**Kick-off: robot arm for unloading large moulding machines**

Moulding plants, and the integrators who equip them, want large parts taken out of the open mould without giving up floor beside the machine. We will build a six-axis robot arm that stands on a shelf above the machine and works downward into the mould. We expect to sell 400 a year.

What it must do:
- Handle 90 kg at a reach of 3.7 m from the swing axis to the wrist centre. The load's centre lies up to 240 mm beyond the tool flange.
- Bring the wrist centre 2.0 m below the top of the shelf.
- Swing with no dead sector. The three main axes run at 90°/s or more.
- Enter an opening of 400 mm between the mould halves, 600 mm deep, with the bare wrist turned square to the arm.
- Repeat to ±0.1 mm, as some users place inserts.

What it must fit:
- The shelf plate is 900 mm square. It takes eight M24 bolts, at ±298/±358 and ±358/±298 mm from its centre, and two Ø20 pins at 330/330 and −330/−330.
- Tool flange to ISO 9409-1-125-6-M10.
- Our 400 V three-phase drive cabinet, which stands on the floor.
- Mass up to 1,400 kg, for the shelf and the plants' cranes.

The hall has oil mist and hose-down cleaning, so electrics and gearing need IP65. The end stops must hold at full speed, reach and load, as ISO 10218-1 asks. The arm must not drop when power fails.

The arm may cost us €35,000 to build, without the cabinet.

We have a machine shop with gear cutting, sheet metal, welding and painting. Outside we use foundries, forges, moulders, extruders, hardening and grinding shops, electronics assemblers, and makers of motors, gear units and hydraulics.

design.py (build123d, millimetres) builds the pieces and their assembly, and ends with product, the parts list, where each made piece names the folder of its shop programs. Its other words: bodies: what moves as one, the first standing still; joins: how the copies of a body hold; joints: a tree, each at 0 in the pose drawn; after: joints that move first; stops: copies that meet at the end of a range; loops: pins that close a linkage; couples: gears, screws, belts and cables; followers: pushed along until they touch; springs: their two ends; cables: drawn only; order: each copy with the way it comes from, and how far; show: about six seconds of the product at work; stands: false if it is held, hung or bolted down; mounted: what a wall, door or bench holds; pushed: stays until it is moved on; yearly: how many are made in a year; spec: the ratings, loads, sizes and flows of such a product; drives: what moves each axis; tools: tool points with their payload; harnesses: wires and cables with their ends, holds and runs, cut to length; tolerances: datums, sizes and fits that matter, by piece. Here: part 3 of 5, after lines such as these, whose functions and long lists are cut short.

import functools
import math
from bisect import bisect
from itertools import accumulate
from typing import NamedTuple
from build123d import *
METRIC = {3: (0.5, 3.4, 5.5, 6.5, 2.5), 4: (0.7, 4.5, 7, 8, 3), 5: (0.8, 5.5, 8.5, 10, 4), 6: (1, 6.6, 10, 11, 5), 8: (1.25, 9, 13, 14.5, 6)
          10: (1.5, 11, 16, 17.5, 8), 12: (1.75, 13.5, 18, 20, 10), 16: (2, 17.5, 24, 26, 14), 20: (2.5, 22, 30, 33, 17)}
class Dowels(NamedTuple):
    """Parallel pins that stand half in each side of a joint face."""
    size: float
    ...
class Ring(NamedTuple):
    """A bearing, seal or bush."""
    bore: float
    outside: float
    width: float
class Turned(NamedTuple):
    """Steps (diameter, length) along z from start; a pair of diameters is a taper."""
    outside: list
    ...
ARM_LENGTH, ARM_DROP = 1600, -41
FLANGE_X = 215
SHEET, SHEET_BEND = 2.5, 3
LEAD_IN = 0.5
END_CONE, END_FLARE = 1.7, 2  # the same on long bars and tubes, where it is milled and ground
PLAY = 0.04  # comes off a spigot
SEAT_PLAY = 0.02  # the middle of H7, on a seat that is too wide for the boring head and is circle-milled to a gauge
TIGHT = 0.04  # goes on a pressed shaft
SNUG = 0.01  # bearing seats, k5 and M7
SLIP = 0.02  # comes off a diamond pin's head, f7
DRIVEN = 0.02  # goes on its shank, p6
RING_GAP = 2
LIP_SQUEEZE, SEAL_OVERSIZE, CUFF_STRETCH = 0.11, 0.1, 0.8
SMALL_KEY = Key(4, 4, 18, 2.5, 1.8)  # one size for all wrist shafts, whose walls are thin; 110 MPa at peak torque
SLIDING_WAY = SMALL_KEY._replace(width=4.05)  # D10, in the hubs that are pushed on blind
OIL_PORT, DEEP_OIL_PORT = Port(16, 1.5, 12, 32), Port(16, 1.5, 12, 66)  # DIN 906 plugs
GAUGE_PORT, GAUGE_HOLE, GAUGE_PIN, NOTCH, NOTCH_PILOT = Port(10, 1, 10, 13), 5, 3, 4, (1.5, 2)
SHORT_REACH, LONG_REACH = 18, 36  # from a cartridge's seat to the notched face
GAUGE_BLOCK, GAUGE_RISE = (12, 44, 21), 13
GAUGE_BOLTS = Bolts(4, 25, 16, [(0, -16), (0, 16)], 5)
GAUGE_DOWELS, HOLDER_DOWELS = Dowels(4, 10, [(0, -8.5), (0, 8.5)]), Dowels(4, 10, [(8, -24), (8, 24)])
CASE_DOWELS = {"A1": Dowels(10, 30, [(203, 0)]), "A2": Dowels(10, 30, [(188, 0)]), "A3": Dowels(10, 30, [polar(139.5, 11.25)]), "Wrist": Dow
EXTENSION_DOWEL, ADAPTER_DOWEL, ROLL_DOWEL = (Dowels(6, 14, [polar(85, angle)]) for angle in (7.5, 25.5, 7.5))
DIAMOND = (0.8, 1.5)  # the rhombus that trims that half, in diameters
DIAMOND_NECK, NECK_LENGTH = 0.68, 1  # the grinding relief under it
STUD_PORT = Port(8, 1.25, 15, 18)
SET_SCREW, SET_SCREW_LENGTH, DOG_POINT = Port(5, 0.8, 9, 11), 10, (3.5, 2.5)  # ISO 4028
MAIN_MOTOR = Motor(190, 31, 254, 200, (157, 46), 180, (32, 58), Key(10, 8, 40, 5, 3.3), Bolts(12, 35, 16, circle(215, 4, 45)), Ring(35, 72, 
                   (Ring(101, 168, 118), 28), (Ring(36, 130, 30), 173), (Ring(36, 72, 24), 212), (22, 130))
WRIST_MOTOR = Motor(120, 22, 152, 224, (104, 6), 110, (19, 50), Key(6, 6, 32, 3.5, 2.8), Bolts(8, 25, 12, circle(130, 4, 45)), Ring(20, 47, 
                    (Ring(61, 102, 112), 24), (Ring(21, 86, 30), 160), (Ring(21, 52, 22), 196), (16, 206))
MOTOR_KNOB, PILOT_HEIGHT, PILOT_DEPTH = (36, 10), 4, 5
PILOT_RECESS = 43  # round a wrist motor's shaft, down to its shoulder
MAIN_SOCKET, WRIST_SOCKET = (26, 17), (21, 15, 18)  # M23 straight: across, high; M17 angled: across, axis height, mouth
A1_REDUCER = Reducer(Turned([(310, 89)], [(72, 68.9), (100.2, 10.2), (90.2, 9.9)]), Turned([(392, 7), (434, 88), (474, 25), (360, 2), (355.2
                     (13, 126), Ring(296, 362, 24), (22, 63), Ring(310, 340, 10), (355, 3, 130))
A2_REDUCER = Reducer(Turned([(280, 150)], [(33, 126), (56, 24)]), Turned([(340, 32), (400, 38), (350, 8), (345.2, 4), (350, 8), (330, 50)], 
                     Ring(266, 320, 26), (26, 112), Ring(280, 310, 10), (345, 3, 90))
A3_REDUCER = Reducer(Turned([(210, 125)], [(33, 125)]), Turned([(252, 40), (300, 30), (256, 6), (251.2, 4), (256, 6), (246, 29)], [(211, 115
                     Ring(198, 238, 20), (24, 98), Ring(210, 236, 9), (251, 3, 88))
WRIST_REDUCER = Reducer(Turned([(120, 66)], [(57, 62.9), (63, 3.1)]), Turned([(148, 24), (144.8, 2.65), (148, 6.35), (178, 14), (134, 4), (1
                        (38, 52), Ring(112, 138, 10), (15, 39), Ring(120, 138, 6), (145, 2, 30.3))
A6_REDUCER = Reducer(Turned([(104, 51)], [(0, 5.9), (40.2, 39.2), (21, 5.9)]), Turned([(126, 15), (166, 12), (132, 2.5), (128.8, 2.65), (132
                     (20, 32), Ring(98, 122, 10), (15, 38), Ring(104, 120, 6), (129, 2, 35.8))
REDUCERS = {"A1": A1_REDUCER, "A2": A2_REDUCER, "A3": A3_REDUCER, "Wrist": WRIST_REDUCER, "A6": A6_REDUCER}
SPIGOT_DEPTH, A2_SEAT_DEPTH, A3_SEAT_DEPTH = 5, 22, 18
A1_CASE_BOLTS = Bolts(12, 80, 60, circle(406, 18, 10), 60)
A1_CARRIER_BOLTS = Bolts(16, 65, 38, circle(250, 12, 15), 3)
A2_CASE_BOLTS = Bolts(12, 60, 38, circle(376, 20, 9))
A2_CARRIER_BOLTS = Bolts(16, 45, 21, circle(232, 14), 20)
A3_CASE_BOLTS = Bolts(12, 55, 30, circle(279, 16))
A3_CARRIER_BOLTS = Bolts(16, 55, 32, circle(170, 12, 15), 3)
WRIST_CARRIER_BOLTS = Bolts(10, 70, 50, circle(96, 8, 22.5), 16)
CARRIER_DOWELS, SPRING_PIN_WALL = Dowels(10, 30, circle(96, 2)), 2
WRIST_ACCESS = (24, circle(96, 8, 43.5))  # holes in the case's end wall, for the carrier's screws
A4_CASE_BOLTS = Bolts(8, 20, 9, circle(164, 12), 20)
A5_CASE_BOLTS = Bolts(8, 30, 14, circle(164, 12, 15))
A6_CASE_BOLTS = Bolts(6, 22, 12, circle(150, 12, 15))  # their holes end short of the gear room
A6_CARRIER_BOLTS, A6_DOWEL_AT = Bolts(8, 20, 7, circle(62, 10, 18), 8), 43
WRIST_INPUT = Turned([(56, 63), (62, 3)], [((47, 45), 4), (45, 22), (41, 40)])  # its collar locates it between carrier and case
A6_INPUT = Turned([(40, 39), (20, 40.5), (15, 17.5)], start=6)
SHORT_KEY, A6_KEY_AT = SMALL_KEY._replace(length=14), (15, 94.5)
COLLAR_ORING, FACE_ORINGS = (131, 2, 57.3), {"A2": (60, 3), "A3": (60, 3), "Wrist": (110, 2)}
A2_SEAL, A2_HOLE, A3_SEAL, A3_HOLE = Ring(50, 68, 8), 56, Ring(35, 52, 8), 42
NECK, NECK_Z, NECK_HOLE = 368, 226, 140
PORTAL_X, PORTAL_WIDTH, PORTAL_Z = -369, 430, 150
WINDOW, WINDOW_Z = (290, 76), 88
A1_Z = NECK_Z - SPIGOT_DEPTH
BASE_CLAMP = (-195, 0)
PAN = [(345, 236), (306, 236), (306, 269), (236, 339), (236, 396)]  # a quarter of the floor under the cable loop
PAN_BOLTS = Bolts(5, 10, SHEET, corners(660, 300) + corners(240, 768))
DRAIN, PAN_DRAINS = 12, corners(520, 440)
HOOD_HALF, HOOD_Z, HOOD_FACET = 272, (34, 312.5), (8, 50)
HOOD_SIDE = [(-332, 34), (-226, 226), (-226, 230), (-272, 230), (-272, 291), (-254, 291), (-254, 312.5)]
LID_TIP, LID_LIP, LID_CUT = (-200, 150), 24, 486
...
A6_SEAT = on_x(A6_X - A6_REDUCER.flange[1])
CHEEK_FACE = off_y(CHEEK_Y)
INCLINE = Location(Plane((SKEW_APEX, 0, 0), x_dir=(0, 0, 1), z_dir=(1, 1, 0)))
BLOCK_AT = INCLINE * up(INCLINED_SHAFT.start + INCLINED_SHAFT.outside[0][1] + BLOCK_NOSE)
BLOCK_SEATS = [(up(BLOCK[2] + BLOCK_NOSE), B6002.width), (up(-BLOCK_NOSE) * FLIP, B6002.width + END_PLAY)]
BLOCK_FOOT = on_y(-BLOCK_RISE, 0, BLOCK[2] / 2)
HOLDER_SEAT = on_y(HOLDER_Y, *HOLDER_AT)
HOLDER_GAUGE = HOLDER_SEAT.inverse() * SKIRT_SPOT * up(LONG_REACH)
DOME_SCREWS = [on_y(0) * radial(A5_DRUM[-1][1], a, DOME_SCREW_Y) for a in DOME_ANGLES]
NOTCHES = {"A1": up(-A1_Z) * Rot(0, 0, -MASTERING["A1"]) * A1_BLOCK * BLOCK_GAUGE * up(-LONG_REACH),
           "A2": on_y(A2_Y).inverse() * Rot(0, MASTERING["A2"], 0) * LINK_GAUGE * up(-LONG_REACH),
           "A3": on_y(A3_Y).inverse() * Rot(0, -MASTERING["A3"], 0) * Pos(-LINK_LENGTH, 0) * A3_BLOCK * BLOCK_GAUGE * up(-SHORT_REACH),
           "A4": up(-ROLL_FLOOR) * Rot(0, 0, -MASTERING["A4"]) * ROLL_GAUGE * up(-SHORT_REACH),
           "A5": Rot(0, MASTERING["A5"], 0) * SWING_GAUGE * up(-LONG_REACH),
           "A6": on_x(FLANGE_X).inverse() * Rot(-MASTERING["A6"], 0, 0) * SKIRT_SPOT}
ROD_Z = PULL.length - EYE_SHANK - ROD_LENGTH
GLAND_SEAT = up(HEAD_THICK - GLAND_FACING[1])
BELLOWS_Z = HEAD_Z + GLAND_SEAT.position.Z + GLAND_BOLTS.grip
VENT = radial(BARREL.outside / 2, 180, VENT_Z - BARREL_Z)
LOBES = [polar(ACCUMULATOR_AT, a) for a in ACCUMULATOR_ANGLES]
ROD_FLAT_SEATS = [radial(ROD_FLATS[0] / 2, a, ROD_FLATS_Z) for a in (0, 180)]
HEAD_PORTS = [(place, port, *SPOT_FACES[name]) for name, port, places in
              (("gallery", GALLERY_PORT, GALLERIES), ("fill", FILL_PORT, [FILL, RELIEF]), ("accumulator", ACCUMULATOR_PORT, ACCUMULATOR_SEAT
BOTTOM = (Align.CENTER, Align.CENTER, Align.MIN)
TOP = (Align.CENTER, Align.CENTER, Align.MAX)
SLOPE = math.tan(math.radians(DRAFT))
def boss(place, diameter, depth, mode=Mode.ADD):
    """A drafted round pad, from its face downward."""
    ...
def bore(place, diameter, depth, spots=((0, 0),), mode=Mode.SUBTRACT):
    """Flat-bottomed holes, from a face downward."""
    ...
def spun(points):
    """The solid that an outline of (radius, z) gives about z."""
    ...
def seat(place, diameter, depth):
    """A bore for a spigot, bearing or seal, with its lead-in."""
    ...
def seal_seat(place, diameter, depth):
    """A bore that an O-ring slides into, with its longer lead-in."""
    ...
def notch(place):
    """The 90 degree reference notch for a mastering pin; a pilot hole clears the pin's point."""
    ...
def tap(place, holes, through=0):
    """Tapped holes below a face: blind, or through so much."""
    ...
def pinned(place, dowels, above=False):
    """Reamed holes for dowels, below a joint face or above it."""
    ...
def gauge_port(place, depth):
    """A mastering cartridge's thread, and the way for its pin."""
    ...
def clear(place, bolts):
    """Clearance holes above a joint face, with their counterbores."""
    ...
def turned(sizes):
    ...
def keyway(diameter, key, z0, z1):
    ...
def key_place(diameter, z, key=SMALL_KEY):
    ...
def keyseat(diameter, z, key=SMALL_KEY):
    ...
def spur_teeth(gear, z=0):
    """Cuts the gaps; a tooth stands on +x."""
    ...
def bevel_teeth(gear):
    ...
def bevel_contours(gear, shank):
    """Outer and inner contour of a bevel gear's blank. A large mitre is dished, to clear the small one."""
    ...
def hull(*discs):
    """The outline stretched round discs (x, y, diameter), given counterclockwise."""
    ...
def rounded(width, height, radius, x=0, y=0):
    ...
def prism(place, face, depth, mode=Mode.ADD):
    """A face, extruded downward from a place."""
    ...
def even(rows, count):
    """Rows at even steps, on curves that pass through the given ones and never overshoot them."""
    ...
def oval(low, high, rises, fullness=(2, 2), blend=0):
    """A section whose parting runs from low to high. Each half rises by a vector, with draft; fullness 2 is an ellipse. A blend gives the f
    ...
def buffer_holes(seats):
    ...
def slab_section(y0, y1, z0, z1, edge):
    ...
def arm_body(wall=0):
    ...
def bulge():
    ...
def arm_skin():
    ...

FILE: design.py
def gear_chamber(wall=0):
    """Room for the three spur pairs behind the elbow"""
    grow = 2 * (GEAR_ROOM + wall)
    upper, lower, far = WRIST_MOTOR_AT
    with BuildPart() as chamber:
        for x, plan in ((BULKHEAD[0], hull((*lower, PINION.tip + grow), (0, ARM_DROP, A6_SPUR.tip + grow))),
                        (BULKHEAD[0], hull((*upper, PINION.tip + grow), (0, ARM_DROP, A6_SPUR.tip + grow))),
                        (GEAR_PLANES[1], hull((*far, A6_SPUR.tip + grow), (0, ARM_DROP, A6_SPUR.tip + grow))),
                        (GEAR_PLANES[0] - 2, hull((*far, PINION_HUB + grow), (0, ARM_DROP, PINION_HUB + grow)))):
            prism(on_x(x + 2 * wall), plan, x + 2 * wall - ARM_REAR + 20)
    return chamber.part


@functools.cache
def arm_room():
    """The core of the arm housing"""
    with BuildPart() as room:
        add(arm_body(ARM_WALL))
        split(bisect_by=Plane.YZ.offset(ARM_REAR + 26))
        split(bisect_by=Plane.YZ.offset(ARM_FRONT - ARM_END_WALL), keep=Keep.BOTTOM)
        add(gear_chamber((BULKHEAD[1] - BULKHEAD[0]) / 2), mode=Mode.SUBTRACT)
        prism(on_x(BULKHEAD[1]), rounded(*CHAMBER_JOIN), BULKHEAD[1] - ARM_REAR, Mode.SUBTRACT)
        bore(on_x(SEAL_BOSS_X, 0, ARM_DROP), SEAL_BOSS, SEAL_BOSS_X - BULKHEAD[0])
        bore(on_y(A3_POT_Y + 14), A3_POT + 2 * ARM_WALL, 50)
        bore(A3_MOTOR, MAIN_MOTOR.corner - 6, A3_MOTOR_Y - A3_PAD_BACK)
        bore(ARM_STUD, 30, 20)
        bore(ARM_NOSE * up(20), ARM_THROAT, ARM_END_WALL + 30, mode=Mode.ADD)
        bore(A3_MOTOR * up(20), MAIN_MOTOR.pilot - 30, 60, mode=Mode.ADD)
        bore(off_x(ARM_REAR - 20, *REAR_OUTLET), CONDUIT_HOLE, 50, mode=Mode.ADD)
    return room.part


def make_arm_housing():
    with BuildPart() as arm:
        add(arm_skin())
        add(arm_room(), mode=Mode.SUBTRACT)
        add(gear_chamber(), mode=Mode.SUBTRACT)
        bore(A3_SEAT, A3_POT, A3_POT_Y - A3_SEAT.position.Y)
        bore(off_y(BULGE[0]), A3_BOSS + 2, A3_SEAT.position.Y - BULGE[0])
        # Axis 3
        seat(A3_MOTOR, MAIN_MOTOR.seat, PILOT_DEPTH)
        tap(A3_MOTOR, MAIN_MOTOR.bolts)
        bore(A3_MOTOR, A3_LEAD_HOLE, 26, A3_LEADS)
        seal_seat(A3_SEAT, A3_REDUCER.case.outside[2][0] + SEAT_PLAY, A3_SEAT_DEPTH)
        seat(off_y(A3_POT_Y), A3_SEAL.outside, A3_SEAL.width)
        bore(off_y(A3_POT_Y), A3_HOLE, 15)
        tap(A3_SEAT, A3_CASE_BOLTS)
        pinned(A3_SEAT, CASE_DOWELS["A3"])
        buffer_holes(A3_BUFFERS)
        # Wrist drive
        bulkhead = off_x(BULKHEAD[0], 0, ARM_DROP)
        seat(bulkhead, B6812.outside - SNUG, B6812.width)
        bore(bulkhead, B6812.outside - 6, CHAMBER_SEAL_X - BULKHEAD[0])
        seat(CHAMBER_SEAL_SEAT, A4_SEAL.outside, A4_SEAL.width)
        bore(CHAMBER_SEAL_SEAT, A4_SEAL.outside - 8, SEAL_BOSS_X - CHAMBER_SEAL_X + 1)
        tap(ARM_BACK, PLATE_BOLTS)
        tap(ARM_BACK, SUNK_BOLTS)
        bore(ARM_BACK, DOWEL[0], DOWEL[1] / 2 + 2, PLATE_DOWELS)
        seat(ARM_NOSE, TUBE_SPIGOT + SEAT_PLAY, STEADY_RIM - EXTENSION.start)
        tap(ARM_NOSE, EXTENSION_BOLTS)
        pinned(ARM_NOSE, EXTENSION_DOWEL)
        # Cable set
        bore(INLET, CONDUIT_HOLE, 40)
        tap(INLET, CONDUIT_BOLTS)
        tap(ARM_STUD, STUD_PORT)  # blind, as the oil of A3 stands behind it
    return arm.part


# ---- Wrist body
@functools.cache
def wrist_skin():
    with BuildPart() as skin:
        with BuildSketch():
            with BuildLine():
                Polyline(WRIST_NECK[-1], (0, WRIST_NECK[-1][1]), (0, 0), (COLLAR[0][0], 0), *COLLAR, WRIST_NECK[0])
                Spline(WRIST_NECK, tangents=[(1, -0.4), (1, 0)])
            make_face()
        revolve(axis=Axis.X)
        top = A5_Y + WRIST_SPIGOT
        add(on_y(0) * spun([(0, TEE_Y), (TEE / 2 - 4, TEE_Y), (TEE / 2, TEE_Y + 2), (TEE / 2, TEE_FLANGE_Y - 8), (TEE_FLANGE / 2, TEE_FLANGE_Y + 4), (TEE_FLANGE / 2, top), (0, top)]))
    return skin.part


def wrist_room():
    with BuildPart() as room:
        bore(off_x(COLLAR[0][0] - 20), WRIST_CORE, 20 - COLLAR[0][0], mode=Mode.ADD)
        bore(on_y(A5_Y + 20), WRIST_CORE + 3, A5_Y + 20 - TEE_Y - 12, mode=Mode.ADD)
    return room.part


def make_wrist_body():
    with BuildPart() as body:
        add(wrist_skin())
        add(wrist_room(), mode=Mode.SUBTRACT)
        x = COLLAR[0][0]
        for diameter, depth in WRIST_BORES:
            (seal_seat if x == A4_SEAT_X else seat)(off_x(x), diameter, depth)
            x += depth
        clear(on_x(A4_SEAT_X), A4_CASE_BOLTS)
        pinned(off_x(A4_SEAT_X), CASE_DOWELS["Wrist"])
        tap(off_x(QUILL.start + QUILL_BOLTS.grip), QUILL_BOLTS)
        seat(on_y(A5_Y + WRIST_SPIGOT), WRIST_REDUCER.carrier.outside[0][0] + SEAT_PLAY, WRIST_SPIGOT)
        tap(on_y(A5_Y), WRIST_CARRIER_BOLTS)
        pinned(on_y(A5_Y), CARRIER_DOWELS)
        seat(off_y(TEE_Y), round(TRUNNION.outside[-2][0]), 14)
        tap(off_y(TEE_Y), TRUNNION_BOLTS, through=12)
        for place in TEE_OIL:
            tap(place, OIL_PORT, through=OIL_PORT.tapped)
        notch(NOTCHES["A5"])
    return body.part


# ---- Swing housing
def cheek(inset=0):
    x, z = CHEEK_NOSE
    corner = 2 * (CHEEK_CORNER - inset)
    return hull((0, 0, CHEEK - 2 * inset), (x, -z, corner), (x, z, corner))


def fork_gap():
    """The room between the cheeks in which the wrist body swings."""
    reach = A5_DRUM[-1][1] + 20
    with BuildPart() as gap:
        with BuildSketch(Plane.XZ):
            Polygon(*[(x, -z) for x, z in THROAT[:0:-1]], *THROAT, (-reach, THROAT[-1][1]), (-reach, -THROAT[-1][1]), align=None)
        extrude(amount=FORK_GAP, both=True)
        bore(on_y(A5_DRUM[-1][0] + 20), TEE_FLANGE + 6, A5_DRUM[-1][0] + 30 - TEE_FLANGE_Y, mode=Mode.ADD)
        prism(on_y(A5_Y + 1), rounded(reach, TEE_FLANGE + 5, 1, -reach / 2), 20)  # lets the wrist body in
    return gap.part


@functools.cache
def swing_skin():
    with BuildPart() as skin:
        prism(CHEEK_FACE, cheek(), -CHEEK_Y - FORK_GAP)
        fillet(skin.faces().sort_by(Axis.Y)[-1].edges(), 9)
        loft([Face(oval((x, y0, 0), (x, y1, 0), [(0, 0, half), (0, 0, -half)], (full + 0.06, full + 0.06))) for x, y0, y1, half, full in even(YOKE, 9)])
        add(on_y(0) * spun([(0, A5_DRUM[0][0]), *[(r, y) for y, r in A5_DRUM], (0, A5_DRUM[-1][0])]))
        prism(HOLDER_SEAT, rounded(*HOLDER_PAD, 14), 24)
    return skin.part


@functools.cache
def swing_room():
    """The gear room that leads from the far cheek to the A6 reducer"""
    with BuildPart() as room:
        prism(CHEEK_FACE * up(20), cheek(CHEEK_RIM), 20 + CHEEK_FLOOR - CHEEK_Y)
        add(on_x(0) * spun([(0, 77), (10, 77), (GEAR_TUNNEL / 2 - 8, 86), (GEAR_TUNNEL / 2, 94), (GEAR_TUNNEL / 2, 108), (62, 124), (62, YOKE[-1][0] + 20), (0, YOKE[-1][0] + 20)]))
        bore(INCLINE * up(-52), GEAR_TUNNEL, 26, mode=Mode.ADD)
        bore(INCLINE * up(-60), GEAR_TUNNEL - 2, 24, [(0, GEAR_LIFT / 2)], Mode.ADD)
        bore(INCLINE * up(-62), GEAR_TUNNEL - 5, 38, [(0, GEAR_LIFT)], Mode.ADD)
        prism(INCLINE * up(-90), rounded(BLOCK[0] + 10, 61, 6, 0, 14.5), 42)
        bore(FORK_SEAT, FORK_BOSS, CHEEK_FLOOR - FORK_BOSS_Y + 1)
        prism(BLOCK_AT * BLOCK_FOOT * up(2), rounded(BLOCK[0] + 2, BLOCK[2], BLOCK_EDGE), 20, Mode.SUBTRACT)  # boss under the pillow block
        bore(INCLINE * up(-62), BLOCK_TROUGH, 68, mode=Mode.ADD)
    return room.part


def make_swing_housing():
    front = on_x(YOKE[-1][0])
    with BuildPart() as housing:
        add(swing_skin())
        add(fork_gap(), mode=Mode.SUBTRACT)
        add(swing_room(), mode=Mode.SUBTRACT)
        # Axis 5
        seal_seat(DOME_FACE, DOME_SEAT + SEAT_PLAY, A5_DRUM[-1][0] - A5_SEAT.position.Y)
        seal_seat(A5_SEAT, WRIST_REDUCER.case.outside[0][0] + SEAT_PLAY, WRIST_REDUCER.flange[0] - 3)
        tap(A5_SEAT, A5_CASE_BOLTS)
        for place in DOME_SCREWS:
            tap(place, SET_SCREW, through=SET_SCREW.drilled)
        gauge_port(SWING_GAUGE, LONG_REACH)
        seat(FORK_SEAT, B6814.outside - SNUG, B6814.width)
        seat(FORK_SEAT * up(-B6814.width), FORK_SEAL.outside, FORK_SEAL.width)
        bore(FORK_SEAT, FORK_SEAL.bore + 6, -FORK_BOSS_Y - FORK_GAP)
        tap(CHEEK_FACE, SIDE_COVER_BOLTS)
        # Axis 6
        prism(BLOCK_AT * BLOCK_FOOT * up(10), rounded(*BLOCK_SEAT, 11), 10, Mode.SUBTRACT)
        tap(BLOCK_AT * BLOCK_FOOT, BLOCK_BOLTS)
        bore(BLOCK_AT * BLOCK_FOOT, BLOCK_DOWEL[0], BLOCK_DOWEL_DEPTH + 1, BLOCK_DOWELS)
        seat(front, A6_MOUTH, YOKE[-1][0] - A6_SEAT.position.X)
        seal_seat(A6_SEAT, A6_REDUCER.case.outside[-1][0] + SEAT_PLAY, A6_REDUCER.case.end - A6_REDUCER.flange[1] + 2)
        tap(A6_SEAT, A6_CASE_BOLTS)
        tap(HOLDER_SEAT, HOLDER_BOLTS)
        pinned(HOLDER_SEAT, HOLDER_DOWELS)
        bore(HOLDER_SEAT * HOLDER_GAUGE, GAUGE_HOLE, LONG_REACH)
    return housing.part


# ---- Connection housing and the fittings of axis 1
def hood_plan(facet, inset=0):
    rear, half = PORTAL_X - SHEET + inset, HOOD_HALF - inset
    cut = facet - inset * (2 - math.sqrt(2))
    side = [(LID_TIP[0], half), (rear + cut, half), (rear, half - cut)]
    return side + [(x, -y) for x, y in side[::-1]]


def make_connection_housing():
    forms = []
    for inset in (0, SHEET):
        with BuildPart() as form:
            for z, facet in zip(HOOD_Z, HOOD_FACET):
                with BuildSketch(Plane.XY.offset(z)):
                    Polygon(*hood_plan(facet, inset), align=None)
            loft(ruled=True)
            fillet(form.edges().filter_by(lambda e: abs(e.tangent_at().Z) > 0.5 and e.center().X < LID_TIP[0] - 1), SHEET_BEND + SHEET - inset)
        forms.append(form.part)
    with BuildPart() as housing:
        add(forms[0])
        add(forms[1], mode=Mode.SUBTRACT)
        with BuildSketch(Plane.XZ):
            Polygon((0, HOOD_Z[0]), (0, HOOD_Z[1]), *HOOD_SIDE[::-1], align=None)
        extrude(amount=HOOD_HALF, both=True, mode=Mode.SUBTRACT)
        prism(PORTAL * up(SHEET), rounded(*WINDOW, 15), SHEET, Mode.SUBTRACT)
        clear(PORTAL, PANEL_BOLTS)
    return housing.part


def lid_plan():
    """Half of the lid, from the front tip round to the rear."""
    return [LID_TIP, (HOOD_SIDE[-1][0], HOOD_HALF), *hood_plan(HOOD_FACET[1])[1:3]]


def make_housing_lid():
    half = lid_plan()
    with BuildPart() as lid:
        with BuildSketch():
            Polygon(*half, *[(x, -y) for x, y in half[::-1]], align=None)
            Circle(LID_CUT / 2, mode=Mode.SUBTRACT)
        extrude(amount=SHEET)
        along = Vector(half[0]) - half[1]
        with BuildSketch(Plane(half[1], x_dir=Vector(0, 0, 1).cross(along), z_dir=along)):
            with Locations((0, -SHEET_BEND)):
                Circle(SHEET_BEND + SHEET)
                Circle(SHEET_BEND, mode=Mode.SUBTRACT)
                Rectangle(LID_LIP, LID_LIP, align=Align.MIN, mode=Mode.INTERSECT)
            with Locations((SHEET_BEND, SHEET - LID_LIP)):
                Rectangle(SHEET, LID_LIP - SHEET - SHEET_BEND, align=Align.MIN)
        extrude(amount=along.length)
        mirror(about=Plane.XZ)
    return lid.part


def make_connector_panel():
    with BuildPart() as panel:
        with BuildSketch():
            RectangleRounded(*PANEL, 6)
            RectangleRounded(MOTOR_INLET[0] + 1, MOTOR_INLET[1] + 1, 2, mode=Mode.SUBTRACT)
        extrude(amount=PANEL_THICK)
        clear(Pos(), PANEL_BOLTS)
        bore(up(PANEL_THICK), DATA_INLET + 0.5, PANEL_THICK, [(DATA_INLET_AT, 0)])
        bore(up(PANEL_THICK), METRIC[8][1], PANEL_THICK, [(EARTH_AT, 0)])
        tap(up(PANEL_THICK), INLET_BOLTS, through=PANEL_THICK)
    return panel.part


def make_panel_bracket():
    """Carries the base's cable clamp on the panel, so that the cable set comes out with it."""
    root, tip = BRACKET[0] / 2, BRACKET[1] / 2
    panel_x = PORTAL_X - SHEET - BASE_CLAMP[0]
    with BuildPart() as bracket:
        with BuildSketch() as plan:
            Polygon((panel_x, -root), (tip, -tip), (tip, tip), (panel_x, root), align=None)
            fillet(plan.vertices().group_by(Axis.X)[-1], tip / 2)
        extrude(amount=BRACKET_THICK)
        tap(up(BRACKET_THICK), STUD_PORT, through=BRACKET_THICK)
    return bracket.part


def make_base_pan():
    """Closes the base frame from below; the cable loop of A1 slides on it."""
    half = PAN + [(-x, y) for x, y in PAN[::-1]]
    with BuildPart() as pan:
        with BuildSketch() as plan:
            Polygon(*half, *[(-x, -y) for x, y in half], align=None)
            fillet(plan.vertices(), 4)
        extrude(amount=SHEET)
        clear(Pos(), PAN_BOLTS)
        bore(up(SHEET), DRAIN, SHEET, PAN_DRAINS)
    return pan.part


def make_drum_guard():
    with BuildPart() as guard:
        add(make_ring(GUARD))
        Box(GUARD_SEAM, GUARD.outside, GUARD.width, align=(Align.CENTER, Align.MIN, Align.MIN), mode=Mode.SUBTRACT)
        for angle in GUARD_ANGLES:
            bore(radial(GUARD.outside / 2, angle, GUARD_BOLT_Z - GUARD_Z), GUARD_BOLTS.size + 1, 5)
    return guard.part

def lug_blank():
    half = LUG_PLAN + [(LUG_FINGER[3][0], LUG_WIDTH / 2)]
    with BuildPart() as blank:
        for rise in (-LUG_WIDTH, 0, LUG_WIDTH):
            with BuildSketch(Plane.XY.offset(LUG_SEAT.position.Z + rise)):
                Polygon(*[(x, -y) for x, y in half], *half[::-1], align=None)
                if rise:
                    offset(amount=-abs(rise) * SLOPE, kind=Kind.INTERSECTION)
        loft(ruled=True)
        with BuildSketch(Plane.XZ):
            Polygon((0, LUG_Z), *LUG_FINGER, (0, LUG_Z + LUG_HEIGHT), align=None)
        extrude(amount=NECK / 2, both=True, mode=Mode.INTERSECT)
    return blank.part


def make_stop_lug():
    with BuildPart() as lug:
        add(lug_blank())
        bore(up(COLUMN_Z), A1_REDUCER.case.outside[1][0], COLUMN_Z)
        clear(LUG_SEAT * up(-5), LUG_BOLTS._replace(grip=LUG_BOLTS.grip + 5))
        bore(LUG_DOWEL_SEAT * FLIP * up(1), LUG_DOWEL[0], LUG_DOWEL[1] / 2 + 2)
    return lug.part


def trail_plan():
    return rounded(*TRAIL_BLOCK[:2], BLOCK_EDGE)


def make_trailing_stop():
    """The lug pushes it along its bar to either buffer, so that A1 turns more than once round."""
    with BuildPart() as slider:
        prism(up(TRAIL_BLOCK[2] - TRAIL_UNDER), trail_plan(), TRAIL_BLOCK[2])
        bore(up(TRAIL_TOP), TRAIL_DOG, TRAIL_TOP, mode=Mode.ADD)
        seat(on_y(TRAIL_BLOCK[1] / 2), TRAIL_BORE, TRAIL_BLOCK[1])
    return slider.part


def make_stop_bar():
    with BuildPart() as bar:
        add(turned(Turned([STOP_BAR[1:]])))
        for end in (FLIP, up(STOP_BAR.width)):
            tap(end, PIN_BOLT)
    return bar.part


def make_crush_sleeve():
    return turned(CRUSH_SLEEVE)


def buffer_cup(buffer):
    spigot, depth = BUFFER_SPIGOT
    return Turned([(spigot - BUFFER_PLAY, depth), (buffer.outside, BUFFER_FLOOR + buffer.length)],
                  [(METRIC[BUFFER_BOLT.size][1], BUFFER_BOLT.grip), (buffer.bore, buffer.length)], -depth)


def buffer_cap(buffer):
    return Turned([(buffer.bore + TIGHT, CAP_SPIGOT), (buffer.outside, buffer.cap)], [(METRIC[BUFFER_BOLT.size][1], CAP_SPIGOT + buffer.cap)], -CAP_SPIGOT)


def make_buffer(buffer):
    return turned(buffer_cup(buffer))


def make_buffer_cap(buffer):
    return turned(buffer_cap(buffer))


def make_stop_plate():
    return turned(STOP_PLATE)


def make_cable_tube():
    with BuildPart() as tube:
        add(turned(CABLE_TUBE))
        clear(FLIP, TUBE_BOLTS)
    return tube.part


def make_a1_pinion():
    with BuildPart() as pinion:
        add(turned(A1_PINION))
        spur_teeth(A1_GEAR)
        diameter, depth = A1_PINION.inside[-1]
        keyway(diameter, MAIN_MOTOR.key, A1_PINION.end - depth + CHIP_ROOM, A1_PINION.end)
    return pinion.part


def make_link_cover():
    diameter, thick = LINK_COVER
    with BuildPart() as cover:
        add(make_ring(Ring(CONDUIT_HOLE, diameter, thick)))
        split(bisect_by=Plane.YZ.offset(LINK_COVER_SEAM / 2))
        clear(Pos(), LINK_COVER_BOLTS)
        tap(up(thick), CONDUIT_BOLTS, through=thick)
    return cover.part


# ---- Counterbalancer
def eye_plan():
    with BuildSketch() as plan:
        add(hull((0, 0, EYE), (EYE_SHANK, 0, EYE_NECK)))
        split(bisect_by=Plane.YZ.offset(EYE_SHANK), keep=Keep.BOTTOM)
    return plan.face()


def make_balancer_eye():
    top = up(EYE_BEARING.width / 2)
    with BuildPart() as eye:
        prism(top, eye_plan(), EYE_WIDTH)
        seat(top, EYE_BEARING.outside - SNUG, EYE_BEARING.width)
        tap(top, EYE_BOLTS)
        bore(top, EYE_BEARING.outside - 5, EYE_WIDTH)
        tap(on_x(EYE_SHANK), ROD_PORT, through=EYE_SHANK)
    return eye.part


def make_pivot_pin():
    with BuildPart() as pin:
        add(turned(PIVOT_PIN))
        clear(Pos(), PIVOT_BOLTS)
        tap(up(PIVOT_PIN.end), PIN_BOLT)
    return pin.part


def make_retaining_plate():
    return turned(PIN_PLATE)


def make_cylinder_cap():
    with BuildPart() as cap:
        add(turned(CYLINDER_CAP))
        clear(up(CYLINDER_CAP.start), TAIL_BOLT)
    return cap.part


def make_cylinder_barrel():
    with BuildPart() as barrel:
        add(turned(BARREL_STEPS))
        tap(VENT, VENT_PORT, through=VENT_PORT.drilled)
    return barrel.part


def head_plan():
    return hull(*[(x, y, HEAD_LOBE) for x, y in LOBES], (0, 0, HEAD))


def make_cylinder_head():
    """Galleries lead the oil from the rod side to both accumulators, the gauge, the fill valve and the relief valve."""
    with BuildPart() as head:
        prism(up(HEAD_THICK), head_plan(), HEAD_THICK)
        bore(up(HEAD_THICK), *GLAND_FACING)
        seal_seat(GLAND_SEAT, HEAD_BORE, HEAD_THICK)
        seat(FLIP, BARREL.outside + 0.2, HEAD_SOCKET)
        tap(GLAND_SEAT, GLAND_BOLTS)
        for place, port, diameter, depth in HEAD_PORTS:
            bore(place * up(depth), diameter, depth)
            tap(place, port)
    return head.part


def make_piston():
    return turned(PISTON)


def make_piston_rod():
    with BuildPart() as rod:
        add(turned(ROD_STEPS))
        with Locations(*ROD_FLAT_SEATS):
            Box(ROD, ROD_FLATS[1], ROD, align=BOTTOM, mode=Mode.SUBTRACT)
        for end in (FLIP, up(ROD_LENGTH)):
            tap(end, ROD_PORT)
    return rod.part


def make_rod_gland():
    with BuildPart() as gland:
        add(turned(GLAND))
        clear(Pos(), GLAND_BOLTS)
    return gland.part


# ---- Wrist drive
def plate_plan():
    with BuildSketch() as plan:
        add(slab_section(*SLAB[0][1:], SLAB_EDGE))
        add(bulge())
        fillet([plan.vertices().sort_by_distance(near)[0] for near in ((SLAB[0][1], BULGE[2]), (SLAB[0][1] + 9, BULGE[1]))], 12)
    return plan.face()


def plate_step():
    """The third motor stands a little deeper, behind the second."""
    return rounded(2 * WRIST_MOTOR.side + 2, 2 * WRIST_MOTOR.side + 2, 10, *(v - WRIST_MOTOR.side / 2 for v in WRIST_MOTOR_AT[2]))


def make_motor_plate():
    with BuildPart() as plate:
        prism(on_x(ARM_REAR), plate_plan(), PLATE_THICK)
        chamfer(plate.faces().sort_by(Axis.X)[0].edges(), PLATE_EDGE)
        prism(on_x(PLATE_X + PLATE_STEP), plate_step(), PLATE_STEP, Mode.SUBTRACT)
        for motor in WRIST_MOTOR_SEATS:
            seat(motor, WRIST_MOTOR.seat, PILOT_DEPTH)
            seat(motor * up(-PILOT_DEPTH), B6807.outside - SNUG, B6807.width)
            bore(motor, PLATE_HOLE, PLATE_THICK)
            tap(motor, WRIST_MOTOR.bolts, through=PLATE_THICK)
        seat(on_x(ARM_REAR, 0, ARM_DROP), B6805.outside - SNUG, B6805.width + ROW_SHIM.width)
        bore(on_x(ARM_REAR, 0, ARM_DROP), ROW_SHIM.bore, B6805.width + 2)
        clear(ARM_BACK, PLATE_BOLTS)
        clear(ARM_BACK, SUNK_BOLTS)
        pinned(ARM_BACK, Dowels(*DOWEL, PLATE_DOWELS), above=True)  # blind, so that neither pin can work out
        tap(off_x(PLATE_X, *REAR_OUTLET), REAR_GLAND, through=PLATE_THICK)
        for place in PLATE_OIL:
            tap(place, OIL_PORT, through=PLATE_THICK)
    return plate.part


def motor_pinion(sizes, gear):
    with BuildPart() as pinion:
        add(turned(sizes))
        spur_teeth(gear)
        keyway(WRIST_MOTOR.shaft[0], PINION_WAY, sizes.start, sizes.end)
    return pinion.part


def make_a4_pinion():
    return motor_pinion(A4_PINION, PINION)


def make_a5_pinion():
    return motor_pinion(A5_PINION, PINION)


def make_a6_pinion():
    return motor_pinion(A6_PINION, A6_SPUR)


def shaft_wheel(sizes, gear, key=SMALL_KEY):
    with BuildPart() as wheel:
        add(turned(sizes))
        spur_teeth(gear)
        keyway(sizes.inside[-1][0], key, sizes.start, sizes.end)
    return wheel.part


def make_a4_wheel():
    return shaft_wheel(A4_WHEEL, WHEEL)


def make_a5_wheel():
    return shaft_wheel(A5_WHEEL, WHEEL)


def make_a6_wheel():
    return shaft_wheel(A6_WHEEL, A6_SPUR, SLIDING_WAY)


def shaft_steps(stock):
    """Both ends are coned for the seals, and the front one slides into its hub. A tube's rear seat is ground too, for its wheel."""
    full, slim, seat_length = stock.outside, stock.outside - PLAY, 2 * KEY_IN
    front = [(slim, seat_length - END_CONE), ((slim, full - END_FLARE), END_CONE)]
    if stock.bore:
        return Turned([((full - END_FLARE, slim), END_CONE), front[0], (full, stock.width - 2 * seat_length), *front], [(stock.bore, stock.width)])
    return Turned([((full - END_FLARE, full), END_CONE), (full, stock.width - END_CONE - seat_length), *front])


def drive_shaft(stock):
    with BuildPart() as shaft:
        add(turned(shaft_steps(stock)))
        for z in (KEY_IN, stock.width - KEY_IN):
            keyseat(stock.outside, z)
    return shaft.part


def make_a4_drive_shaft():
    return drive_shaft(A4_SHAFT)


def make_a5_drive_shaft():
    return drive_shaft(A5_SHAFT)


def make_a6_drive_shaft():
    return drive_shaft(A6_SHAFT)


def coupling(sizes):
    with BuildPart() as sleeve:
        add(turned(sizes))
        keyway(sizes.inside[-1][0], SLIDING_WAY, sizes.start, sizes.end)
    return sleeve.part


def make_a5_coupling():
    return coupling(A5_COUPLING)


def make_a6_coupling():
    return coupling(A6_COUPLING)


def make_shaft_steady():
    return turned(STEADY)


def arm_tube(sizes, own, own_dowels, following, following_dowels, face):
    with BuildPart() as tube:
        add(turned(sizes))
        clear(Pos(), own)
        pinned(Pos(), own_dowels, above=True)
        tap(up(face), following)
        pinned(up(face), following_dowels)
    return tube.part


def make_arm_extension():
    return arm_tube(EXTENSION, EXTENSION_BOLTS, EXTENSION_DOWEL, ADAPTER_BOLTS, ADAPTER_DOWEL, EXTENSION.end)


def make_wrist_adapter():
    return arm_tube(ADAPTER, ADAPTER_BOLTS, ADAPTER_DOWEL, ROLL_BOLTS, ROLL_DOWEL, ADAPTER.end)


def make_roll_housing():
    with BuildPart() as housing:
        add(arm_tube(ROLL_HOUSING, ROLL_BOLTS, ROLL_DOWEL, WRIST_CARRIER_BOLTS, CARRIER_DOWELS, ROLL_FLOOR))
        gauge_port(ROLL_GAUGE, SHORT_REACH)
        for place in ROLL_OIL:
            tap(place, DEEP_OIL_PORT)
    return housing.part


# ---- Wrist gearing and covers
def make_wrist_quill():
    with BuildPart() as quill:
        add(turned(QUILL))
        clear(up(QUILL.start), QUILL_BOLTS)
    return quill.part


def make_wrist_trunnion():
    with BuildPart() as trunnion:
        add(turned(TRUNNION))
        clear(up(TEE_Y) * FLIP, TRUNNION_BOLTS)
    return trunnion.part


def bevel_gear(gear, shank, key_z=None, bolt=None):
    """On a shank with a keyseat at key_z, or else with a keyway through its bore."""
    outer, inner = bevel_contours(gear, shank)
    with BuildPart() as wheel:
        add(spun(outer + inner[::-1]))
        bevel_teeth(gear)
        if key_z:
            keyseat(*key_z)
        else:
            keyway(shank.inside[0][0], SMALL_KEY, shank.start, 0)
        if bolt:
            tap(up(shank.start) * FLIP, bolt)
    return wheel.part


def make_a5_bevel_shaft():
    return bevel_gear(LARGE_MITRE, A5_BEVEL_SHAFT, KEYS["A5 shaft"])


def make_a5_bevel_gear():
    return bevel_gear(LARGE_MITRE, A5_BEVEL_GEAR, KEYS["A5 gear"], PIN_BOLT)


def make_a6_bevel_shaft():
    return bevel_gear(SMALL_MITRE, A6_BEVEL_SHAFT, KEYS["A6 shaft"])


def make_cross_shaft():
    return bevel_gear(SMALL_MITRE, CROSS_SHAFT, KEYS["cross"], GEAR_BOLT)


def make_cross_gear():
    return bevel_gear(SKEW, CROSS_GEAR)


def make_cross_spacer():
    return turned(CROSS_SPACER)


def make_inclined_spacer():
    return turned(INCLINED_SPACER)


def make_inclined_gear():
    return bevel_gear(SKEW, INCLINED_GEAR)


def make_inclined_shaft():
    return bevel_gear(SKEW, INCLINED_SHAFT, INCLINED_KEY, GEAR_BOLT)


def make_a6_bevel_gear():
    return bevel_gear(SKEW, A6_BEVEL_GEAR)


def block_plan():
    with BuildSketch() as plan:
        RectangleRounded(*BLOCK[:2], BLOCK_EDGE)
        Circle(BLOCK_BARREL / 2)
        fillet(plan.vertices().filter_by(lambda v: abs(v.X) < BLOCK_BARREL / 2), BLOCK_BLEND)
    return plan.face()


def make_pillow_block():
    top, length = BLOCK_SEATS[0][0], BLOCK[2] + 2 * BLOCK_NOSE
    with BuildPart() as block:
        prism(up(BLOCK[2]), block_plan(), BLOCK[2])
        bore(top, BLOCK_BARREL, length, mode=Mode.ADD)
        for end, depth in BLOCK_SEATS:
            seat(end, B6002.outside - SNUG, depth)
        bore(top, B6002.outside - 4, length)
        clear(BLOCK_FOOT, BLOCK_BOLTS)
        bore(BLOCK_FOOT * up(BLOCK[1]), BLOCK_DOWEL[0], BLOCK[1], BLOCK_DOWELS)
    return block.part


def dome(wall=0):
    radius = DOME.outside[-1][0] / 2
    with BuildPart() as solid:
        with BuildSketch(Plane.XZ):
            with BuildLine():
                rim = (DOME_BORE / 2, DOME.end) if wall else (radius - LEAD_IN, DOME.end)
                TangentArc((0, DOME.end + DOME_RISE - wall), rim, tangent=(1, 0))
                Polyline(rim, (0, DOME.end), (0, DOME.end + DOME_RISE - wall))
            make_face()
        revolve(axis=Axis.Z)
    return solid.part


def make_dome_cover():
    with BuildPart() as cover:
        add(turned(DOME))
        add(dome())
        add(dome(DOME_WALL), mode=Mode.SUBTRACT)
        bore(up(DOME.end), DOME_BORE, DOME.end - DOME.start)
    return cover.part


def side_cover_form(wall=0):
    """Highest over the bevel gears, sloping away behind them"""
    x, z = CHEEK_NOSE
    with BuildPart() as form:
        rows = SIDE_COVER_ROOM if wall else SIDE_COVER
        loft([up(h) * hull((rear, 0, d), (x - back, -z + narrow, corner), (x - back, z - narrow, corner)) for h, rear, d, back, narrow, corner in rows], ruled=True)
        if wall:
            for place in COVER_OIL:
                boss(place * up(-OIL_PORT.tapped) * FLIP, 2 * OIL_PORT.size, OIL_PORT.tapped, Mode.SUBTRACT)
    return form.part


def make_side_cover():
    with BuildPart() as cover:
        add(side_cover_form())
        add(side_cover_form(wall=True), mode=Mode.SUBTRACT)
        clear(Pos(), SIDE_COVER_BOLTS)
        bore(up(SIDE_COVER_BOLTS.grip + 30), SCALLOP, 30, SCALLOPS)
        for place in COVER_OIL:
            tap(place, OIL_PORT, through=OIL_PORT.tapped)
    return cover.part


def make_side_gasket():
    with BuildPart() as gasket:
        prism(up(GASKET), cheek(), GASKET)
        prism(up(GASKET), cheek(CHEEK_RIM), GASKET, Mode.SUBTRACT)
        clear(Pos(), SIDE_COVER_BOLTS)
    return gasket.part


def make_gauge_holder():
    with BuildPart() as holder:
        prism(up(HOLDER[2]), rounded(*HOLDER[:2], 8), HOLDER[2])
        clear(Pos(), HOLDER_BOLTS)
        pinned(Pos(), HOLDER_DOWELS, above=True)
        bore(HOLDER_GAUGE * up(HOLDER[2]), CARTRIDGE_SEAT, HOLDER[2])
        tap(HOLDER_GAUGE, GAUGE_PORT)
    return holder.part


def make_gauge_block():
    """Carries the mastering cartridge of A1 on the base, and that of A3 on the link arm."""
    with BuildPart() as block:
        prism(up(GAUGE_BLOCK[2]), rounded(*GAUGE_BLOCK[:2], BLOCK_EDGE), GAUGE_BLOCK[2])
        clear(Pos(), GAUGE_BOLTS)
        pinned(Pos(), GAUGE_DOWELS, above=True)
        tap(BLOCK_GAUGE, GAUGE_PORT, through=GAUGE_BLOCK[0])
    return block.part


def make_tool_flange():
    with BuildPart() as flange:
        add(turned(TOOL_FLANGE))
        clear(up(A6_X - FLANGE_X), A6_CARRIER_BOLTS)
        tap(Pos(), TOOL_HOLES)
        bore(Pos(TOOL_PITCH / 2, 0), *TOOL_PIN)
        bore(Pos(A6_DOWEL_AT, 0, A6_X - FLANGE_X) * FLIP, DOWEL[0], DOWEL[1] / 2 + 1)
        notch(NOTCHES["A6"])
    return flange.part

# ---- Resolver box
def make_resolver_box():
    with BuildPart() as box:
        prism(up(BOX_DEPTH), rounded(BOX, BOX, BOX_CORNER), BOX_DEPTH)
        prism(up(BOX_DEPTH), rounded(BOX - 2 * BOX_WALL, BOX - 2 * BOX_WALL, 10), BOX_DEPTH - BOX_FLOOR, Mode.SUBTRACT)
        prism(up(BOX_FLOOR), rounded(*BOX_WINDOW, 12, 0, BOX_WINDOW_AT), BOX_FLOOR, Mode.SUBTRACT)
        clear(Pos(), BOX_BOLTS)
        tap(up(BOX_FLOOR), STANDOFF_HOLES, through=BOX_FLOOR)
        tap(up(BOX_DEPTH), BOX_LID_BOLTS)
    return box.part


def make_resolver_box_lid():
    with BuildPart() as lid:
        prism(up(BOX_LID_BOLTS.grip), rounded(BOX, BOX, BOX_CORNER), BOX_LID_BOLTS.grip)
        clear(Pos(), BOX_LID_BOLTS)
    return lid.part


def make_box_gasket():
    with BuildPart() as gasket:
        with BuildSketch():
            RectangleRounded(BOX, BOX, BOX_CORNER)
            RectangleRounded(BOX - 2 * BOX_WALL, BOX - 2 * BOX_WALL, 10, mode=Mode.SUBTRACT)
        extrude(amount=BOX_GASKET)
        clear(Pos(), BOX_LID_BOLTS)
    return gasket.part


def make_seat_gasket():
    with BuildPart() as gasket:
        prism(up(BOX_GASKET), rounded(BOX, BOX, BOX_CORNER), BOX_GASKET)
        prism(up(BOX_GASKET), rounded(*BOX_WINDOW, 12, 0, BOX_WINDOW_AT), BOX_GASKET, Mode.SUBTRACT)
        clear(Pos(), BOX_BOLTS)
    return gasket.part


def make_resolver_board():
    with BuildPart() as board:
        Box(*BOARD, align=BOTTOM)
        bore(up(BOARD[2]), BOARD_HOLE, BOARD[2], BOARD_BOLTS.spots)
        peg, apart, inset = HEADER_PEGS
        bore(up(BOARD[2]), peg, BOARD[2], [(k * HEADER_PITCH + s * apart / 2, inset - BOARD[1] / 2) for k in HEADER_SLOTS.values() for s in (-1, 1)])
    return board.part


# ---- Bought parts
@functools.cache
def make_ring(sizes):
    with BuildPart() as ring:
        with BuildSketch():
            Circle(sizes.outside / 2)
            if sizes.bore:
                Circle(sizes.bore / 2, mode=Mode.SUBTRACT)
        extrude(amount=sizes.width)
    return ring.part


def hexagon(place, across, depth, mode=Mode.ADD):
    with BuildSketch() as outline:
        RegularPolygon(across / 2, 6, major_radius=False)
    prism(place, outline.face(), depth, mode)


@functools.cache
def make_screw(size, length):
    """ISO 4762"""
    r, head = size / 2, METRIC[size][2] / 2
    with BuildPart() as screw:
        add(spun([(0, -length), (r - 0.5, -length), (r, 0.5 - length), (r, 0), (head, 0), (head, 0.9 * size), (head - 0.1 * size, size), (0, size)]))
        hexagon(up(size), METRIC[size][4], 0.55 * size, Mode.SUBTRACT)
    return screw.part


def screws(bolts, *places):
    return [head * make_screw(bolts.size, bolts.length) for head in bolts.heads(*places)]


def pins(dowels, *places):
    return [mouth * up(-dowels.length / 2) * make_ring(Ring(0, dowels.size, dowels.length)) for mouth in dowels.mouths(*places)]


def spring_pins(dowels, *places):
    """ISO 8752, as they sit in their holes."""
    sleeve = Ring(dowels.size - 2 * SPRING_PIN_WALL, dowels.size, dowels.length)
    return [mouth * up(-dowels.length / 2) * make_split_ring(sleeve) for mouth in dowels.mouths(*places)]


@functools.cache
def make_diamond_pin(size, length):
    """The round half, below z = 0, is pressed in; the lands of the other look along y."""
    x, y = (share * size / 2 for share in DIAMOND)
    with BuildPart() as pin:
        Cylinder((size + DRIVEN) / 2, length / 2, align=TOP)
        Cylinder(DIAMOND_NECK * size / 2, NECK_LENGTH, align=BOTTOM)
        with BuildSketch(Plane.XY.offset(NECK_LENGTH)):
            Circle((size - SLIP) / 2)
            Polygon((x, 0), (0, y), (-x, 0), (0, -y), mode=Mode.INTERSECT)
        extrude(amount=length / 2 - NECK_LENGTH)
    return pin.part


def diamond_pin(dowel, place, above=False, centre=(0, 0)):
    """Pressed in below a joint face or above it, and relieved toward the centre that it clocks about."""
    (x, y), = dowel.spots
    turn = math.degrees(math.atan2(y - centre[1], x - centre[0]))
    return place * Pos(x, y) * Rot(0, 0, turn) * Rot(180 * above, 0, 0) * make_diamond_pin(dowel.size, dowel.length)


def make_split_ring(sizes):
    """A snap ring or guide band, as it sits in its groove."""
    with BuildPart() as ring:
        add(make_ring(sizes))
        Box(sizes.outside, RING_GAP, sizes.width, align=(Align.MIN, Align.CENTER, Align.MIN), mode=Mode.SUBTRACT)
    return ring.part


def make_set_screw():
    with BuildPart() as screw:
        add(make_plug(SET_SCREW.size, SET_SCREW_LENGTH - DOG_POINT[1]))
        bore(up(DOG_POINT[1] - SET_SCREW_LENGTH), *DOG_POINT, mode=Mode.ADD)
    return screw.part


@functools.cache
def make_plug(size, length):
    """ISO 4026 set screw or DIN 906 plug"""
    with BuildPart() as plug:
        Cylinder(size / 2, length, align=TOP)
        hexagon(Pos(), size / 2, length / 2, Mode.SUBTRACT)
    return plug.part


def make_nut(size, across, height):
    with BuildPart() as nut:
        hexagon(up(height), across, height)
        bore(up(height), size, height)
    return nut.part


@functools.cache
def make_key(key=SMALL_KEY):
    with BuildPart() as bar:
        with BuildSketch():
            SlotOverall(key.length, key.width, rotation=90)
        extrude(amount=key.height)
    return bar.part


def bearing_ring(bearing, diameter, gap):
    low, high = (bearing.bore / 2 + share * (bearing.outside - bearing.bore) / 2 + gap for share in (0.32, 0.17))
    near, far = bearing.width / 4 - gap / 10, 3 * bearing.width / 4 + gap / 10
    return spun([(diameter / 2, 0), (low, 0), (low, near), (high, near), (high, far), (low, far), (low, bearing.width), (diameter / 2, bearing.width)])


def make_inner(bearing):
    return bearing_ring(bearing, bearing.bore, 0)


def make_outer(bearing):
    return bearing_ring(bearing, bearing.outside, 0.3)


def make_running(bearing, cage=False):
    """A bearing in one piece: free on its shaft, and in its bore too if it is a cage."""
    return make_ring(Ring(bearing.bore + 2 * PLAY, bearing.outside - 2 * PLAY * cage, bearing.width))


@functools.cache
def make_seal(seal):
    """Radial shaft seal, with its lip unstretched; the oil is on the side toward +z"""
    r, big, w = seal.bore / 2, (seal.outside + SEAL_OVERSIZE) / 2, seal.width
    lip = r - LIP_SQUEEZE * (big - r)
    t = min(2, (big - r) / 3.5)
    return spun([(r + t / 4, 0), (big, 0), (big, w), (big - t, w), (big - t, t), (r + 1.25 * t, t), (r + t, w - t / 2), (r, w - t / 2), (lip, w - t), (lip, w - 1.25 * t),
                 (r + t / 4, w - 2.5 * t)])


def make_oring(bore_size, cord, _=0):
    with BuildPart() as ring:
        Torus((bore_size + cord) / 2, cord / 2)
    return ring.part


def notched(side, notch, bevel=0):
    with BuildSketch() as outline:
        Rectangle(side, side)
        if bevel:
            chamfer(outline.vertices(), bevel)
        with GridLocations(side, side, 2, 2):
            RectangleRounded(2 * notch, 2 * notch, 0.3 * bevel + 2, mode=Mode.SUBTRACT)
    return outline.face()


@functools.cache
def make_motor_housing(main):
    motor = MAIN_MOTOR if main else WRIST_MOTOR
    cap, height = motor.cap
    with BuildPart() as housing:
        with BuildSketch():
            Rectangle(motor.side, motor.side)
            Circle(motor.corner / 2, mode=Mode.INTERSECT)
        extrude(amount=motor.bolts.grip)
        prism(up(motor.body), notched(motor.side, motor.notch), motor.body)
        prism(up(motor.body + height), notched(cap, 0.85 * motor.notch, 0.25 * cap), height)
        bore(up(motor.body + height + MOTOR_KNOB[1]), *MOTOR_KNOB, mode=Mode.ADD)
        bore(Pos(), motor.pilot - SNUG, PILOT_HEIGHT, mode=Mode.ADD)
        clear(Pos(), motor.bolts)
        if main:
            for mouth in MAIN_MOUTHS:
                bore(mouth, *MAIN_SOCKET, mode=Mode.ADD)
        else:
            bore(Pos(), PILOT_RECESS, PILOT_HEIGHT)
        bore(up(motor.resolver[1]), motor.bearing.bore + 2, motor.resolver[1] + PILOT_HEIGHT)
        for ring, z in (motor.stator, motor.brake, motor.resolver, *[(motor.bearing, z) for z in motor.bearings_z]):
            bore(up(z + ring.width), ring.outside, ring.width)
    return housing.part


@functools.cache
def make_rotor(main):
    motor = MAIN_MOTOR if main else WRIST_MOTOR
    (stator, z), journal = motor.stator, motor.bearing.bore
    tail_length = motor.resolver[1] + motor.resolver[0].width - z - stator.width + 3
    with BuildPart() as rotor:
        add(turned(Turned([motor.shaft, (journal, z + 4), (stator.bore - 1.5, stator.width - 8), (journal, tail_length)], start=-motor.shaft[1])))
        add(key_place(motor.shaft[0], 4 + motor.key.length / 2 - motor.shaft[1], motor.key) * make_key(motor.key))
        if main:
            tap(up(-motor.shaft[1]) * FLIP, INPUT_BOLT)
    return rotor.part


def make_angled_socket():
    across, height, mouth = WRIST_SOCKET
    with BuildPart() as socket:
        Cylinder(across / 2 + 1, height + across / 2 + 1, align=BOTTOM)
        bore(on_x(mouth, 0, height), across, mouth, mode=Mode.ADD)
    return socket.part


def unit_taps(part):
    """The tapped holes of a bought unit's part: (place, holes)."""
    oil = {name: [(place, DEEP_OIL_PORT) for place in places] for name, places in CASE_PLUGS.items()}
    return {"A1 case": [(up(-A1_Z) * LUG_SEAT * up(2), LUG_BOLTS._replace(grip=LUG_BOLTS.grip - 2)), *oil["A1"],
                        *[(up(-A1_Z) * place, GUARD_BOLTS) for place in GUARD_SEATS]],
            "A1 carrier": [(FLIP, A1_CARRIER_BOLTS), (FLIP, TUBE_BOLTS)],
            "A2 case": oil["A2"], "A2 carrier": [(FLIP, A2_CARRIER_BOLTS)],
            "A3 case": oil["A3"], "A3 carrier": [(FLIP, A3_CARRIER_BOLTS)],
            "Wrist case": [(up(WRIST_REDUCER.flange[1]), A4_CASE_BOLTS)], "Wrist carrier": [],
            "A6 case": [], "A6 carrier": [(FLIP, A6_CARRIER_BOLTS)], "A6 input": [(up(A6_INPUT.end), GEAR_BOLT)],
            "Main rotor": [(up(-MAIN_MOTOR.shaft[1]) * FLIP, INPUT_BOLT)]}[part]


@functools.cache
def make_reducer_part(part):
    name, kind = part.split()
    through = {"A1 case": (up(A1_REDUCER.flange[1]) * FLIP, A1_CASE_BOLTS), "A2 case": (up(A2_REDUCER.flange[0]), A2_CASE_BOLTS),
               "A3 case": (up(A3_REDUCER.flange[0]), A3_CASE_BOLTS), "Wrist case": (up(WRIST_REDUCER.flange[0]), A5_CASE_BOLTS),
               "Wrist carrier": (Pos(), WRIST_CARRIER_BOLTS), "A6 case": (up(A6_REDUCER.flange[0]), A6_CASE_BOLTS)}
    sizes = getattr(REDUCERS[name], kind)
    with BuildPart() as solid:
        add(turned(sizes if kind == "case" else sizes._replace(outside=[(d - PLAY, length) for d, length in sizes.outside])))
        if kind == "case":
            for ring, z in ((REDUCERS[name].seal, REDUCERS[name].case.start), *[(REDUCERS[name].bearing, z) for z in REDUCERS[name].bearings_z]):
                bore(up(z + ring.width), ring.outside, ring.width)
        else:
            # Shoulders on the carrier take the bearings' thrust both ways
            ring = REDUCERS[name].bearing
            with Locations(*[up(z - PLAY) for z in REDUCERS[name].bearings_z]):
                add(make_ring(ring._replace(width=ring.width + 2 * PLAY)), mode=Mode.SUBTRACT)
            if name in FACE_ORINGS:
                inside, cord = FACE_ORINGS[name]
                add(make_ring(Ring(inside - 0.35 * cord, inside + 2.35 * cord, 0.8 * cord)), mode=Mode.SUBTRACT)
        for place, holes in unit_taps(part):
            tap(place, holes)
        if part in through:
            clear(*through[part])
        if part == "Wrist case":
            bore(up(sizes.end), WRIST_ACCESS[0], sizes.inside[-1][1], WRIST_ACCESS[1])
        if part == "A1 case":
            bore(up(-A1_Z) * LUG_DOWEL_SEAT, LUG_DOWEL[0], LUG_DOWEL[1] / 2 + 1)
        if part == "A6 carrier":
            bore(Pos(A6_DOWEL_AT, 0) * FLIP, DOWEL[0], DOWEL[1] / 2 + 1)
        if kind == "case" and name != "A6":
            notch(NOTCHES["A4" if name == "Wrist" else name])
            pinned(up(REDUCERS[name].flange[1]) * FLIP, CASE_DOWELS[name], above=True)
        if part == "Wrist carrier":
            pinned(Pos(), CARRIER_DOWELS, above=True)
    return solid.part


def make_main_input(sizes):
    """The input shaft of a main reducer, keyed on its motor's shaft."""
    diameter, depth = sizes.inside[-1]
    with BuildPart() as shaft:
        add(turned(sizes))
        keyway(diameter, MAIN_MOTOR.key, sizes.end - depth, sizes.end)
    return shaft.part


def make_wrist_input():
    (_, cone), (diameter, depth), _ = WRIST_INPUT.inside
    with BuildPart() as sleeve:
        add(turned(WRIST_INPUT))
        keyway(diameter, SLIDING_WAY, 0, cone + depth)
    return sleeve.part


def make_a6_input():
    with BuildPart() as shaft:
        add(turned(A6_INPUT))
        add(key_place(*A6_KEY_AT) * make_key(SHORT_KEY), mode=Mode.SUBTRACT)
        tap(*unit_taps("A6 input")[0])
    return shaft.part


def make_centre_gear():
    with BuildPart() as gear:
        add(turned(A1_INPUT))
        spur_teeth(CENTRE_GEAR)
    return gear.part


def make_accumulator():
    neck, start = ACCUMULATOR_NECK
    with BuildPart() as vessel:
        with BuildSketch(Plane.XZ):
            with Locations((0, start + ACCUMULATOR_LENGTH / 2)):
                SlotOverall(ACCUMULATOR_LENGTH + 8, ACCUMULATOR, rotation=90)
                Rectangle(ACCUMULATOR, ACCUMULATOR_LENGTH, align=(Align.MIN, Align.CENTER), mode=Mode.INTERSECT)
        revolve(axis=Axis.Z)
        add(turned(Turned([(ACCUMULATOR_PORT.size, 14), (neck - 8, start), (ACCUMULATOR_BOSS, ACCUMULATOR_LENGTH), GAS_VALVE], start=-14)))
        hexagon(up(start - 4), neck, start - 8)
        with Locations(*[up(start + ACCUMULATOR_LENGTH / 2 + side * WELD_SEAM_AT) for side in (-1, 1)]):
            Torus(ACCUMULATOR / 2 - WELD_SEAM / 3, WELD_SEAM / 2)
    return vessel.part


def make_fitting(size, length, *steps):
    """A screw-in fitting: its thread below z = 0, a hexagon, then round steps."""
    (across, high), *rest = steps
    with BuildPart() as fitting:
        add(turned(Turned([(size, length + high), *rest], start=-length)))
        hexagon(up(high), across, high)
    return fitting.part


def make_cartridge(reach):
    """A spring keeps the pin 1 clear of the notched face until the gauge, screwed on in the cap's place, pushes it down."""
    tip, r = 1 - reach, GAUGE_PIN / 2
    with BuildPart() as cartridge:
        add(make_fitting(GAUGE_PORT.size, 8, (19, 5), CARTRIDGE))
        add(spun([(0, tip), (r, tip + r), (r, 0), (0, 0)]))
        with Locations(cartridge.faces().sort_by(Axis.Z)[-1]):
            Box(CARTRIDGE[0], CAP_SLOT, CAP_SLOT, align=TOP, mode=Mode.SUBTRACT)
    return cartridge.part


def make_standoff():
    with BuildPart() as standoff:
        add(make_fitting(BOARD_BOLTS.size, 6, (5.5, STANDOFF)))
        bore(up(STANDOFF), BOARD_BOLTS.size, 7)
    return standoff.part


def make_cable_gland():
    with BuildPart() as gland:
        add(make_fitting(REAR_GLAND.size, 10, (46, 6), (44, 14)))
        bore(up(20), CLAMP_BORES["small"], 30)
    return gland.part


def make_cable_entry():
    top = up(ENTRY_Z + ENTRY[2] / 2)
    with BuildPart() as entry:
        prism(top, rounded(*ENTRY[:2], 13, 0, BOX_WINDOW_AT), ENTRY[2])
        bore(top, ENTRY_HOLE, ENTRY[2], [(slot * ENTRY_PITCH, ENTRY_ROW) for slot in HEADER_SLOTS.values()])
    return entry.part


def make_bellows():
    small, large, wall = BELLOWS
    length = ROD_Z + ROD_LENGTH - BELLOWS_Z
    folds = [((large if k % 2 else small) / 2, 12 + k * (length - 36) / (2 * BELLOWS_FOLDS)) for k in range(1, 2 * BELLOWS_FOLDS + 1)]
    cuffs = GLAND.outside[-1][0] / 2 - CUFF_STRETCH, ROD / 2 - CUFF_STRETCH
    inner = [(cuffs[0], 0), (cuffs[0], 10), *folds, (cuffs[1], length - 14), (cuffs[1], length)]
    with BuildPart() as bellows:
        add(spun([(r + wall, z) for r, z in inner] + inner[::-1]))
        bore(radial(large / 2, 0, length - BELLOWS_VENT_IN), BELLOWS_VENT, large)
    return bellows.part


def make_cable_flange(opening):
    with BuildPart() as flange:
        prism(up(CONDUIT_FLANGE[2]), rounded(*CONDUIT_FLANGE[:2], 20), CONDUIT_FLANGE[2])
        add(make_ring(Ring(opening, opening + 11, CLAMP_WIDTH)))
        bore(up(CLAMP_WIDTH), opening, CLAMP_WIDTH)
        clear(Pos(), CONDUIT_BOLTS)
    return flange.part


def make_cable_guide():
    with BuildPart() as guide:
        prism(up(CONDUIT_FLANGE[2]), rounded(*CONDUIT_FLANGE[:2], 20), CONDUIT_FLANGE[2])
        bore(up(CONDUIT_FLANGE[2]), CONDUIT_HOLE, CONDUIT_FLANGE[2])
        add(turned(CABLE_GUIDE))
        clear(Pos(), CONDUIT_BOLTS)
    return guide.part


def make_cable_clamp(size, reach):
    """A rubber-lined clamp on an M8 stud; the bundle runs along x."""
    with BuildPart() as clamp:
        bore(up(reach), STUD_PORT.size, reach + 12, mode=Mode.ADD)
        bore(on_x(CLAMP_WIDTH / 2, 0, reach), CLAMP_BORES[size] + 2 * CLAMP_BAND, CLAMP_WIDTH, mode=Mode.ADD)
        bore(on_x(CLAMP_WIDTH / 2, 0, reach), CLAMP_BORES[size], CLAMP_WIDTH)
    return clamp.part


def make_motor_inlet():
    with BuildPart() as inlet:
        prism(up(INLET_BOLTS.grip), rounded(MOTOR_INLET[0] + 30, MOTOR_INLET[1] + 8, 4), INLET_BOLTS.grip)
        prism(up(6), rounded(*MOTOR_INLET, 3), INLET_DEPTH + 6)
        prism(up(6), rounded(MOTOR_INLET[0] - 6, MOTOR_INLET[1] - 6, 2), 16, Mode.SUBTRACT)
        clear(Pos(), INLET_BOLTS)
    return inlet.part


# ---- Where the drive parts stand, each gear turned into mesh with the one before
ARM_AXIS = ARM * on_x(0, 0, ARM_DROP)
WRIST_AXIS = WRIST * on_x(0)
CENTRE = COLUMN * up(A1_GEAR_Z)
MAIN_MOTORS = [COLUMN * A1_MOTOR, COLUMN * A2_MOTOR, ARM * A3_MOTOR]
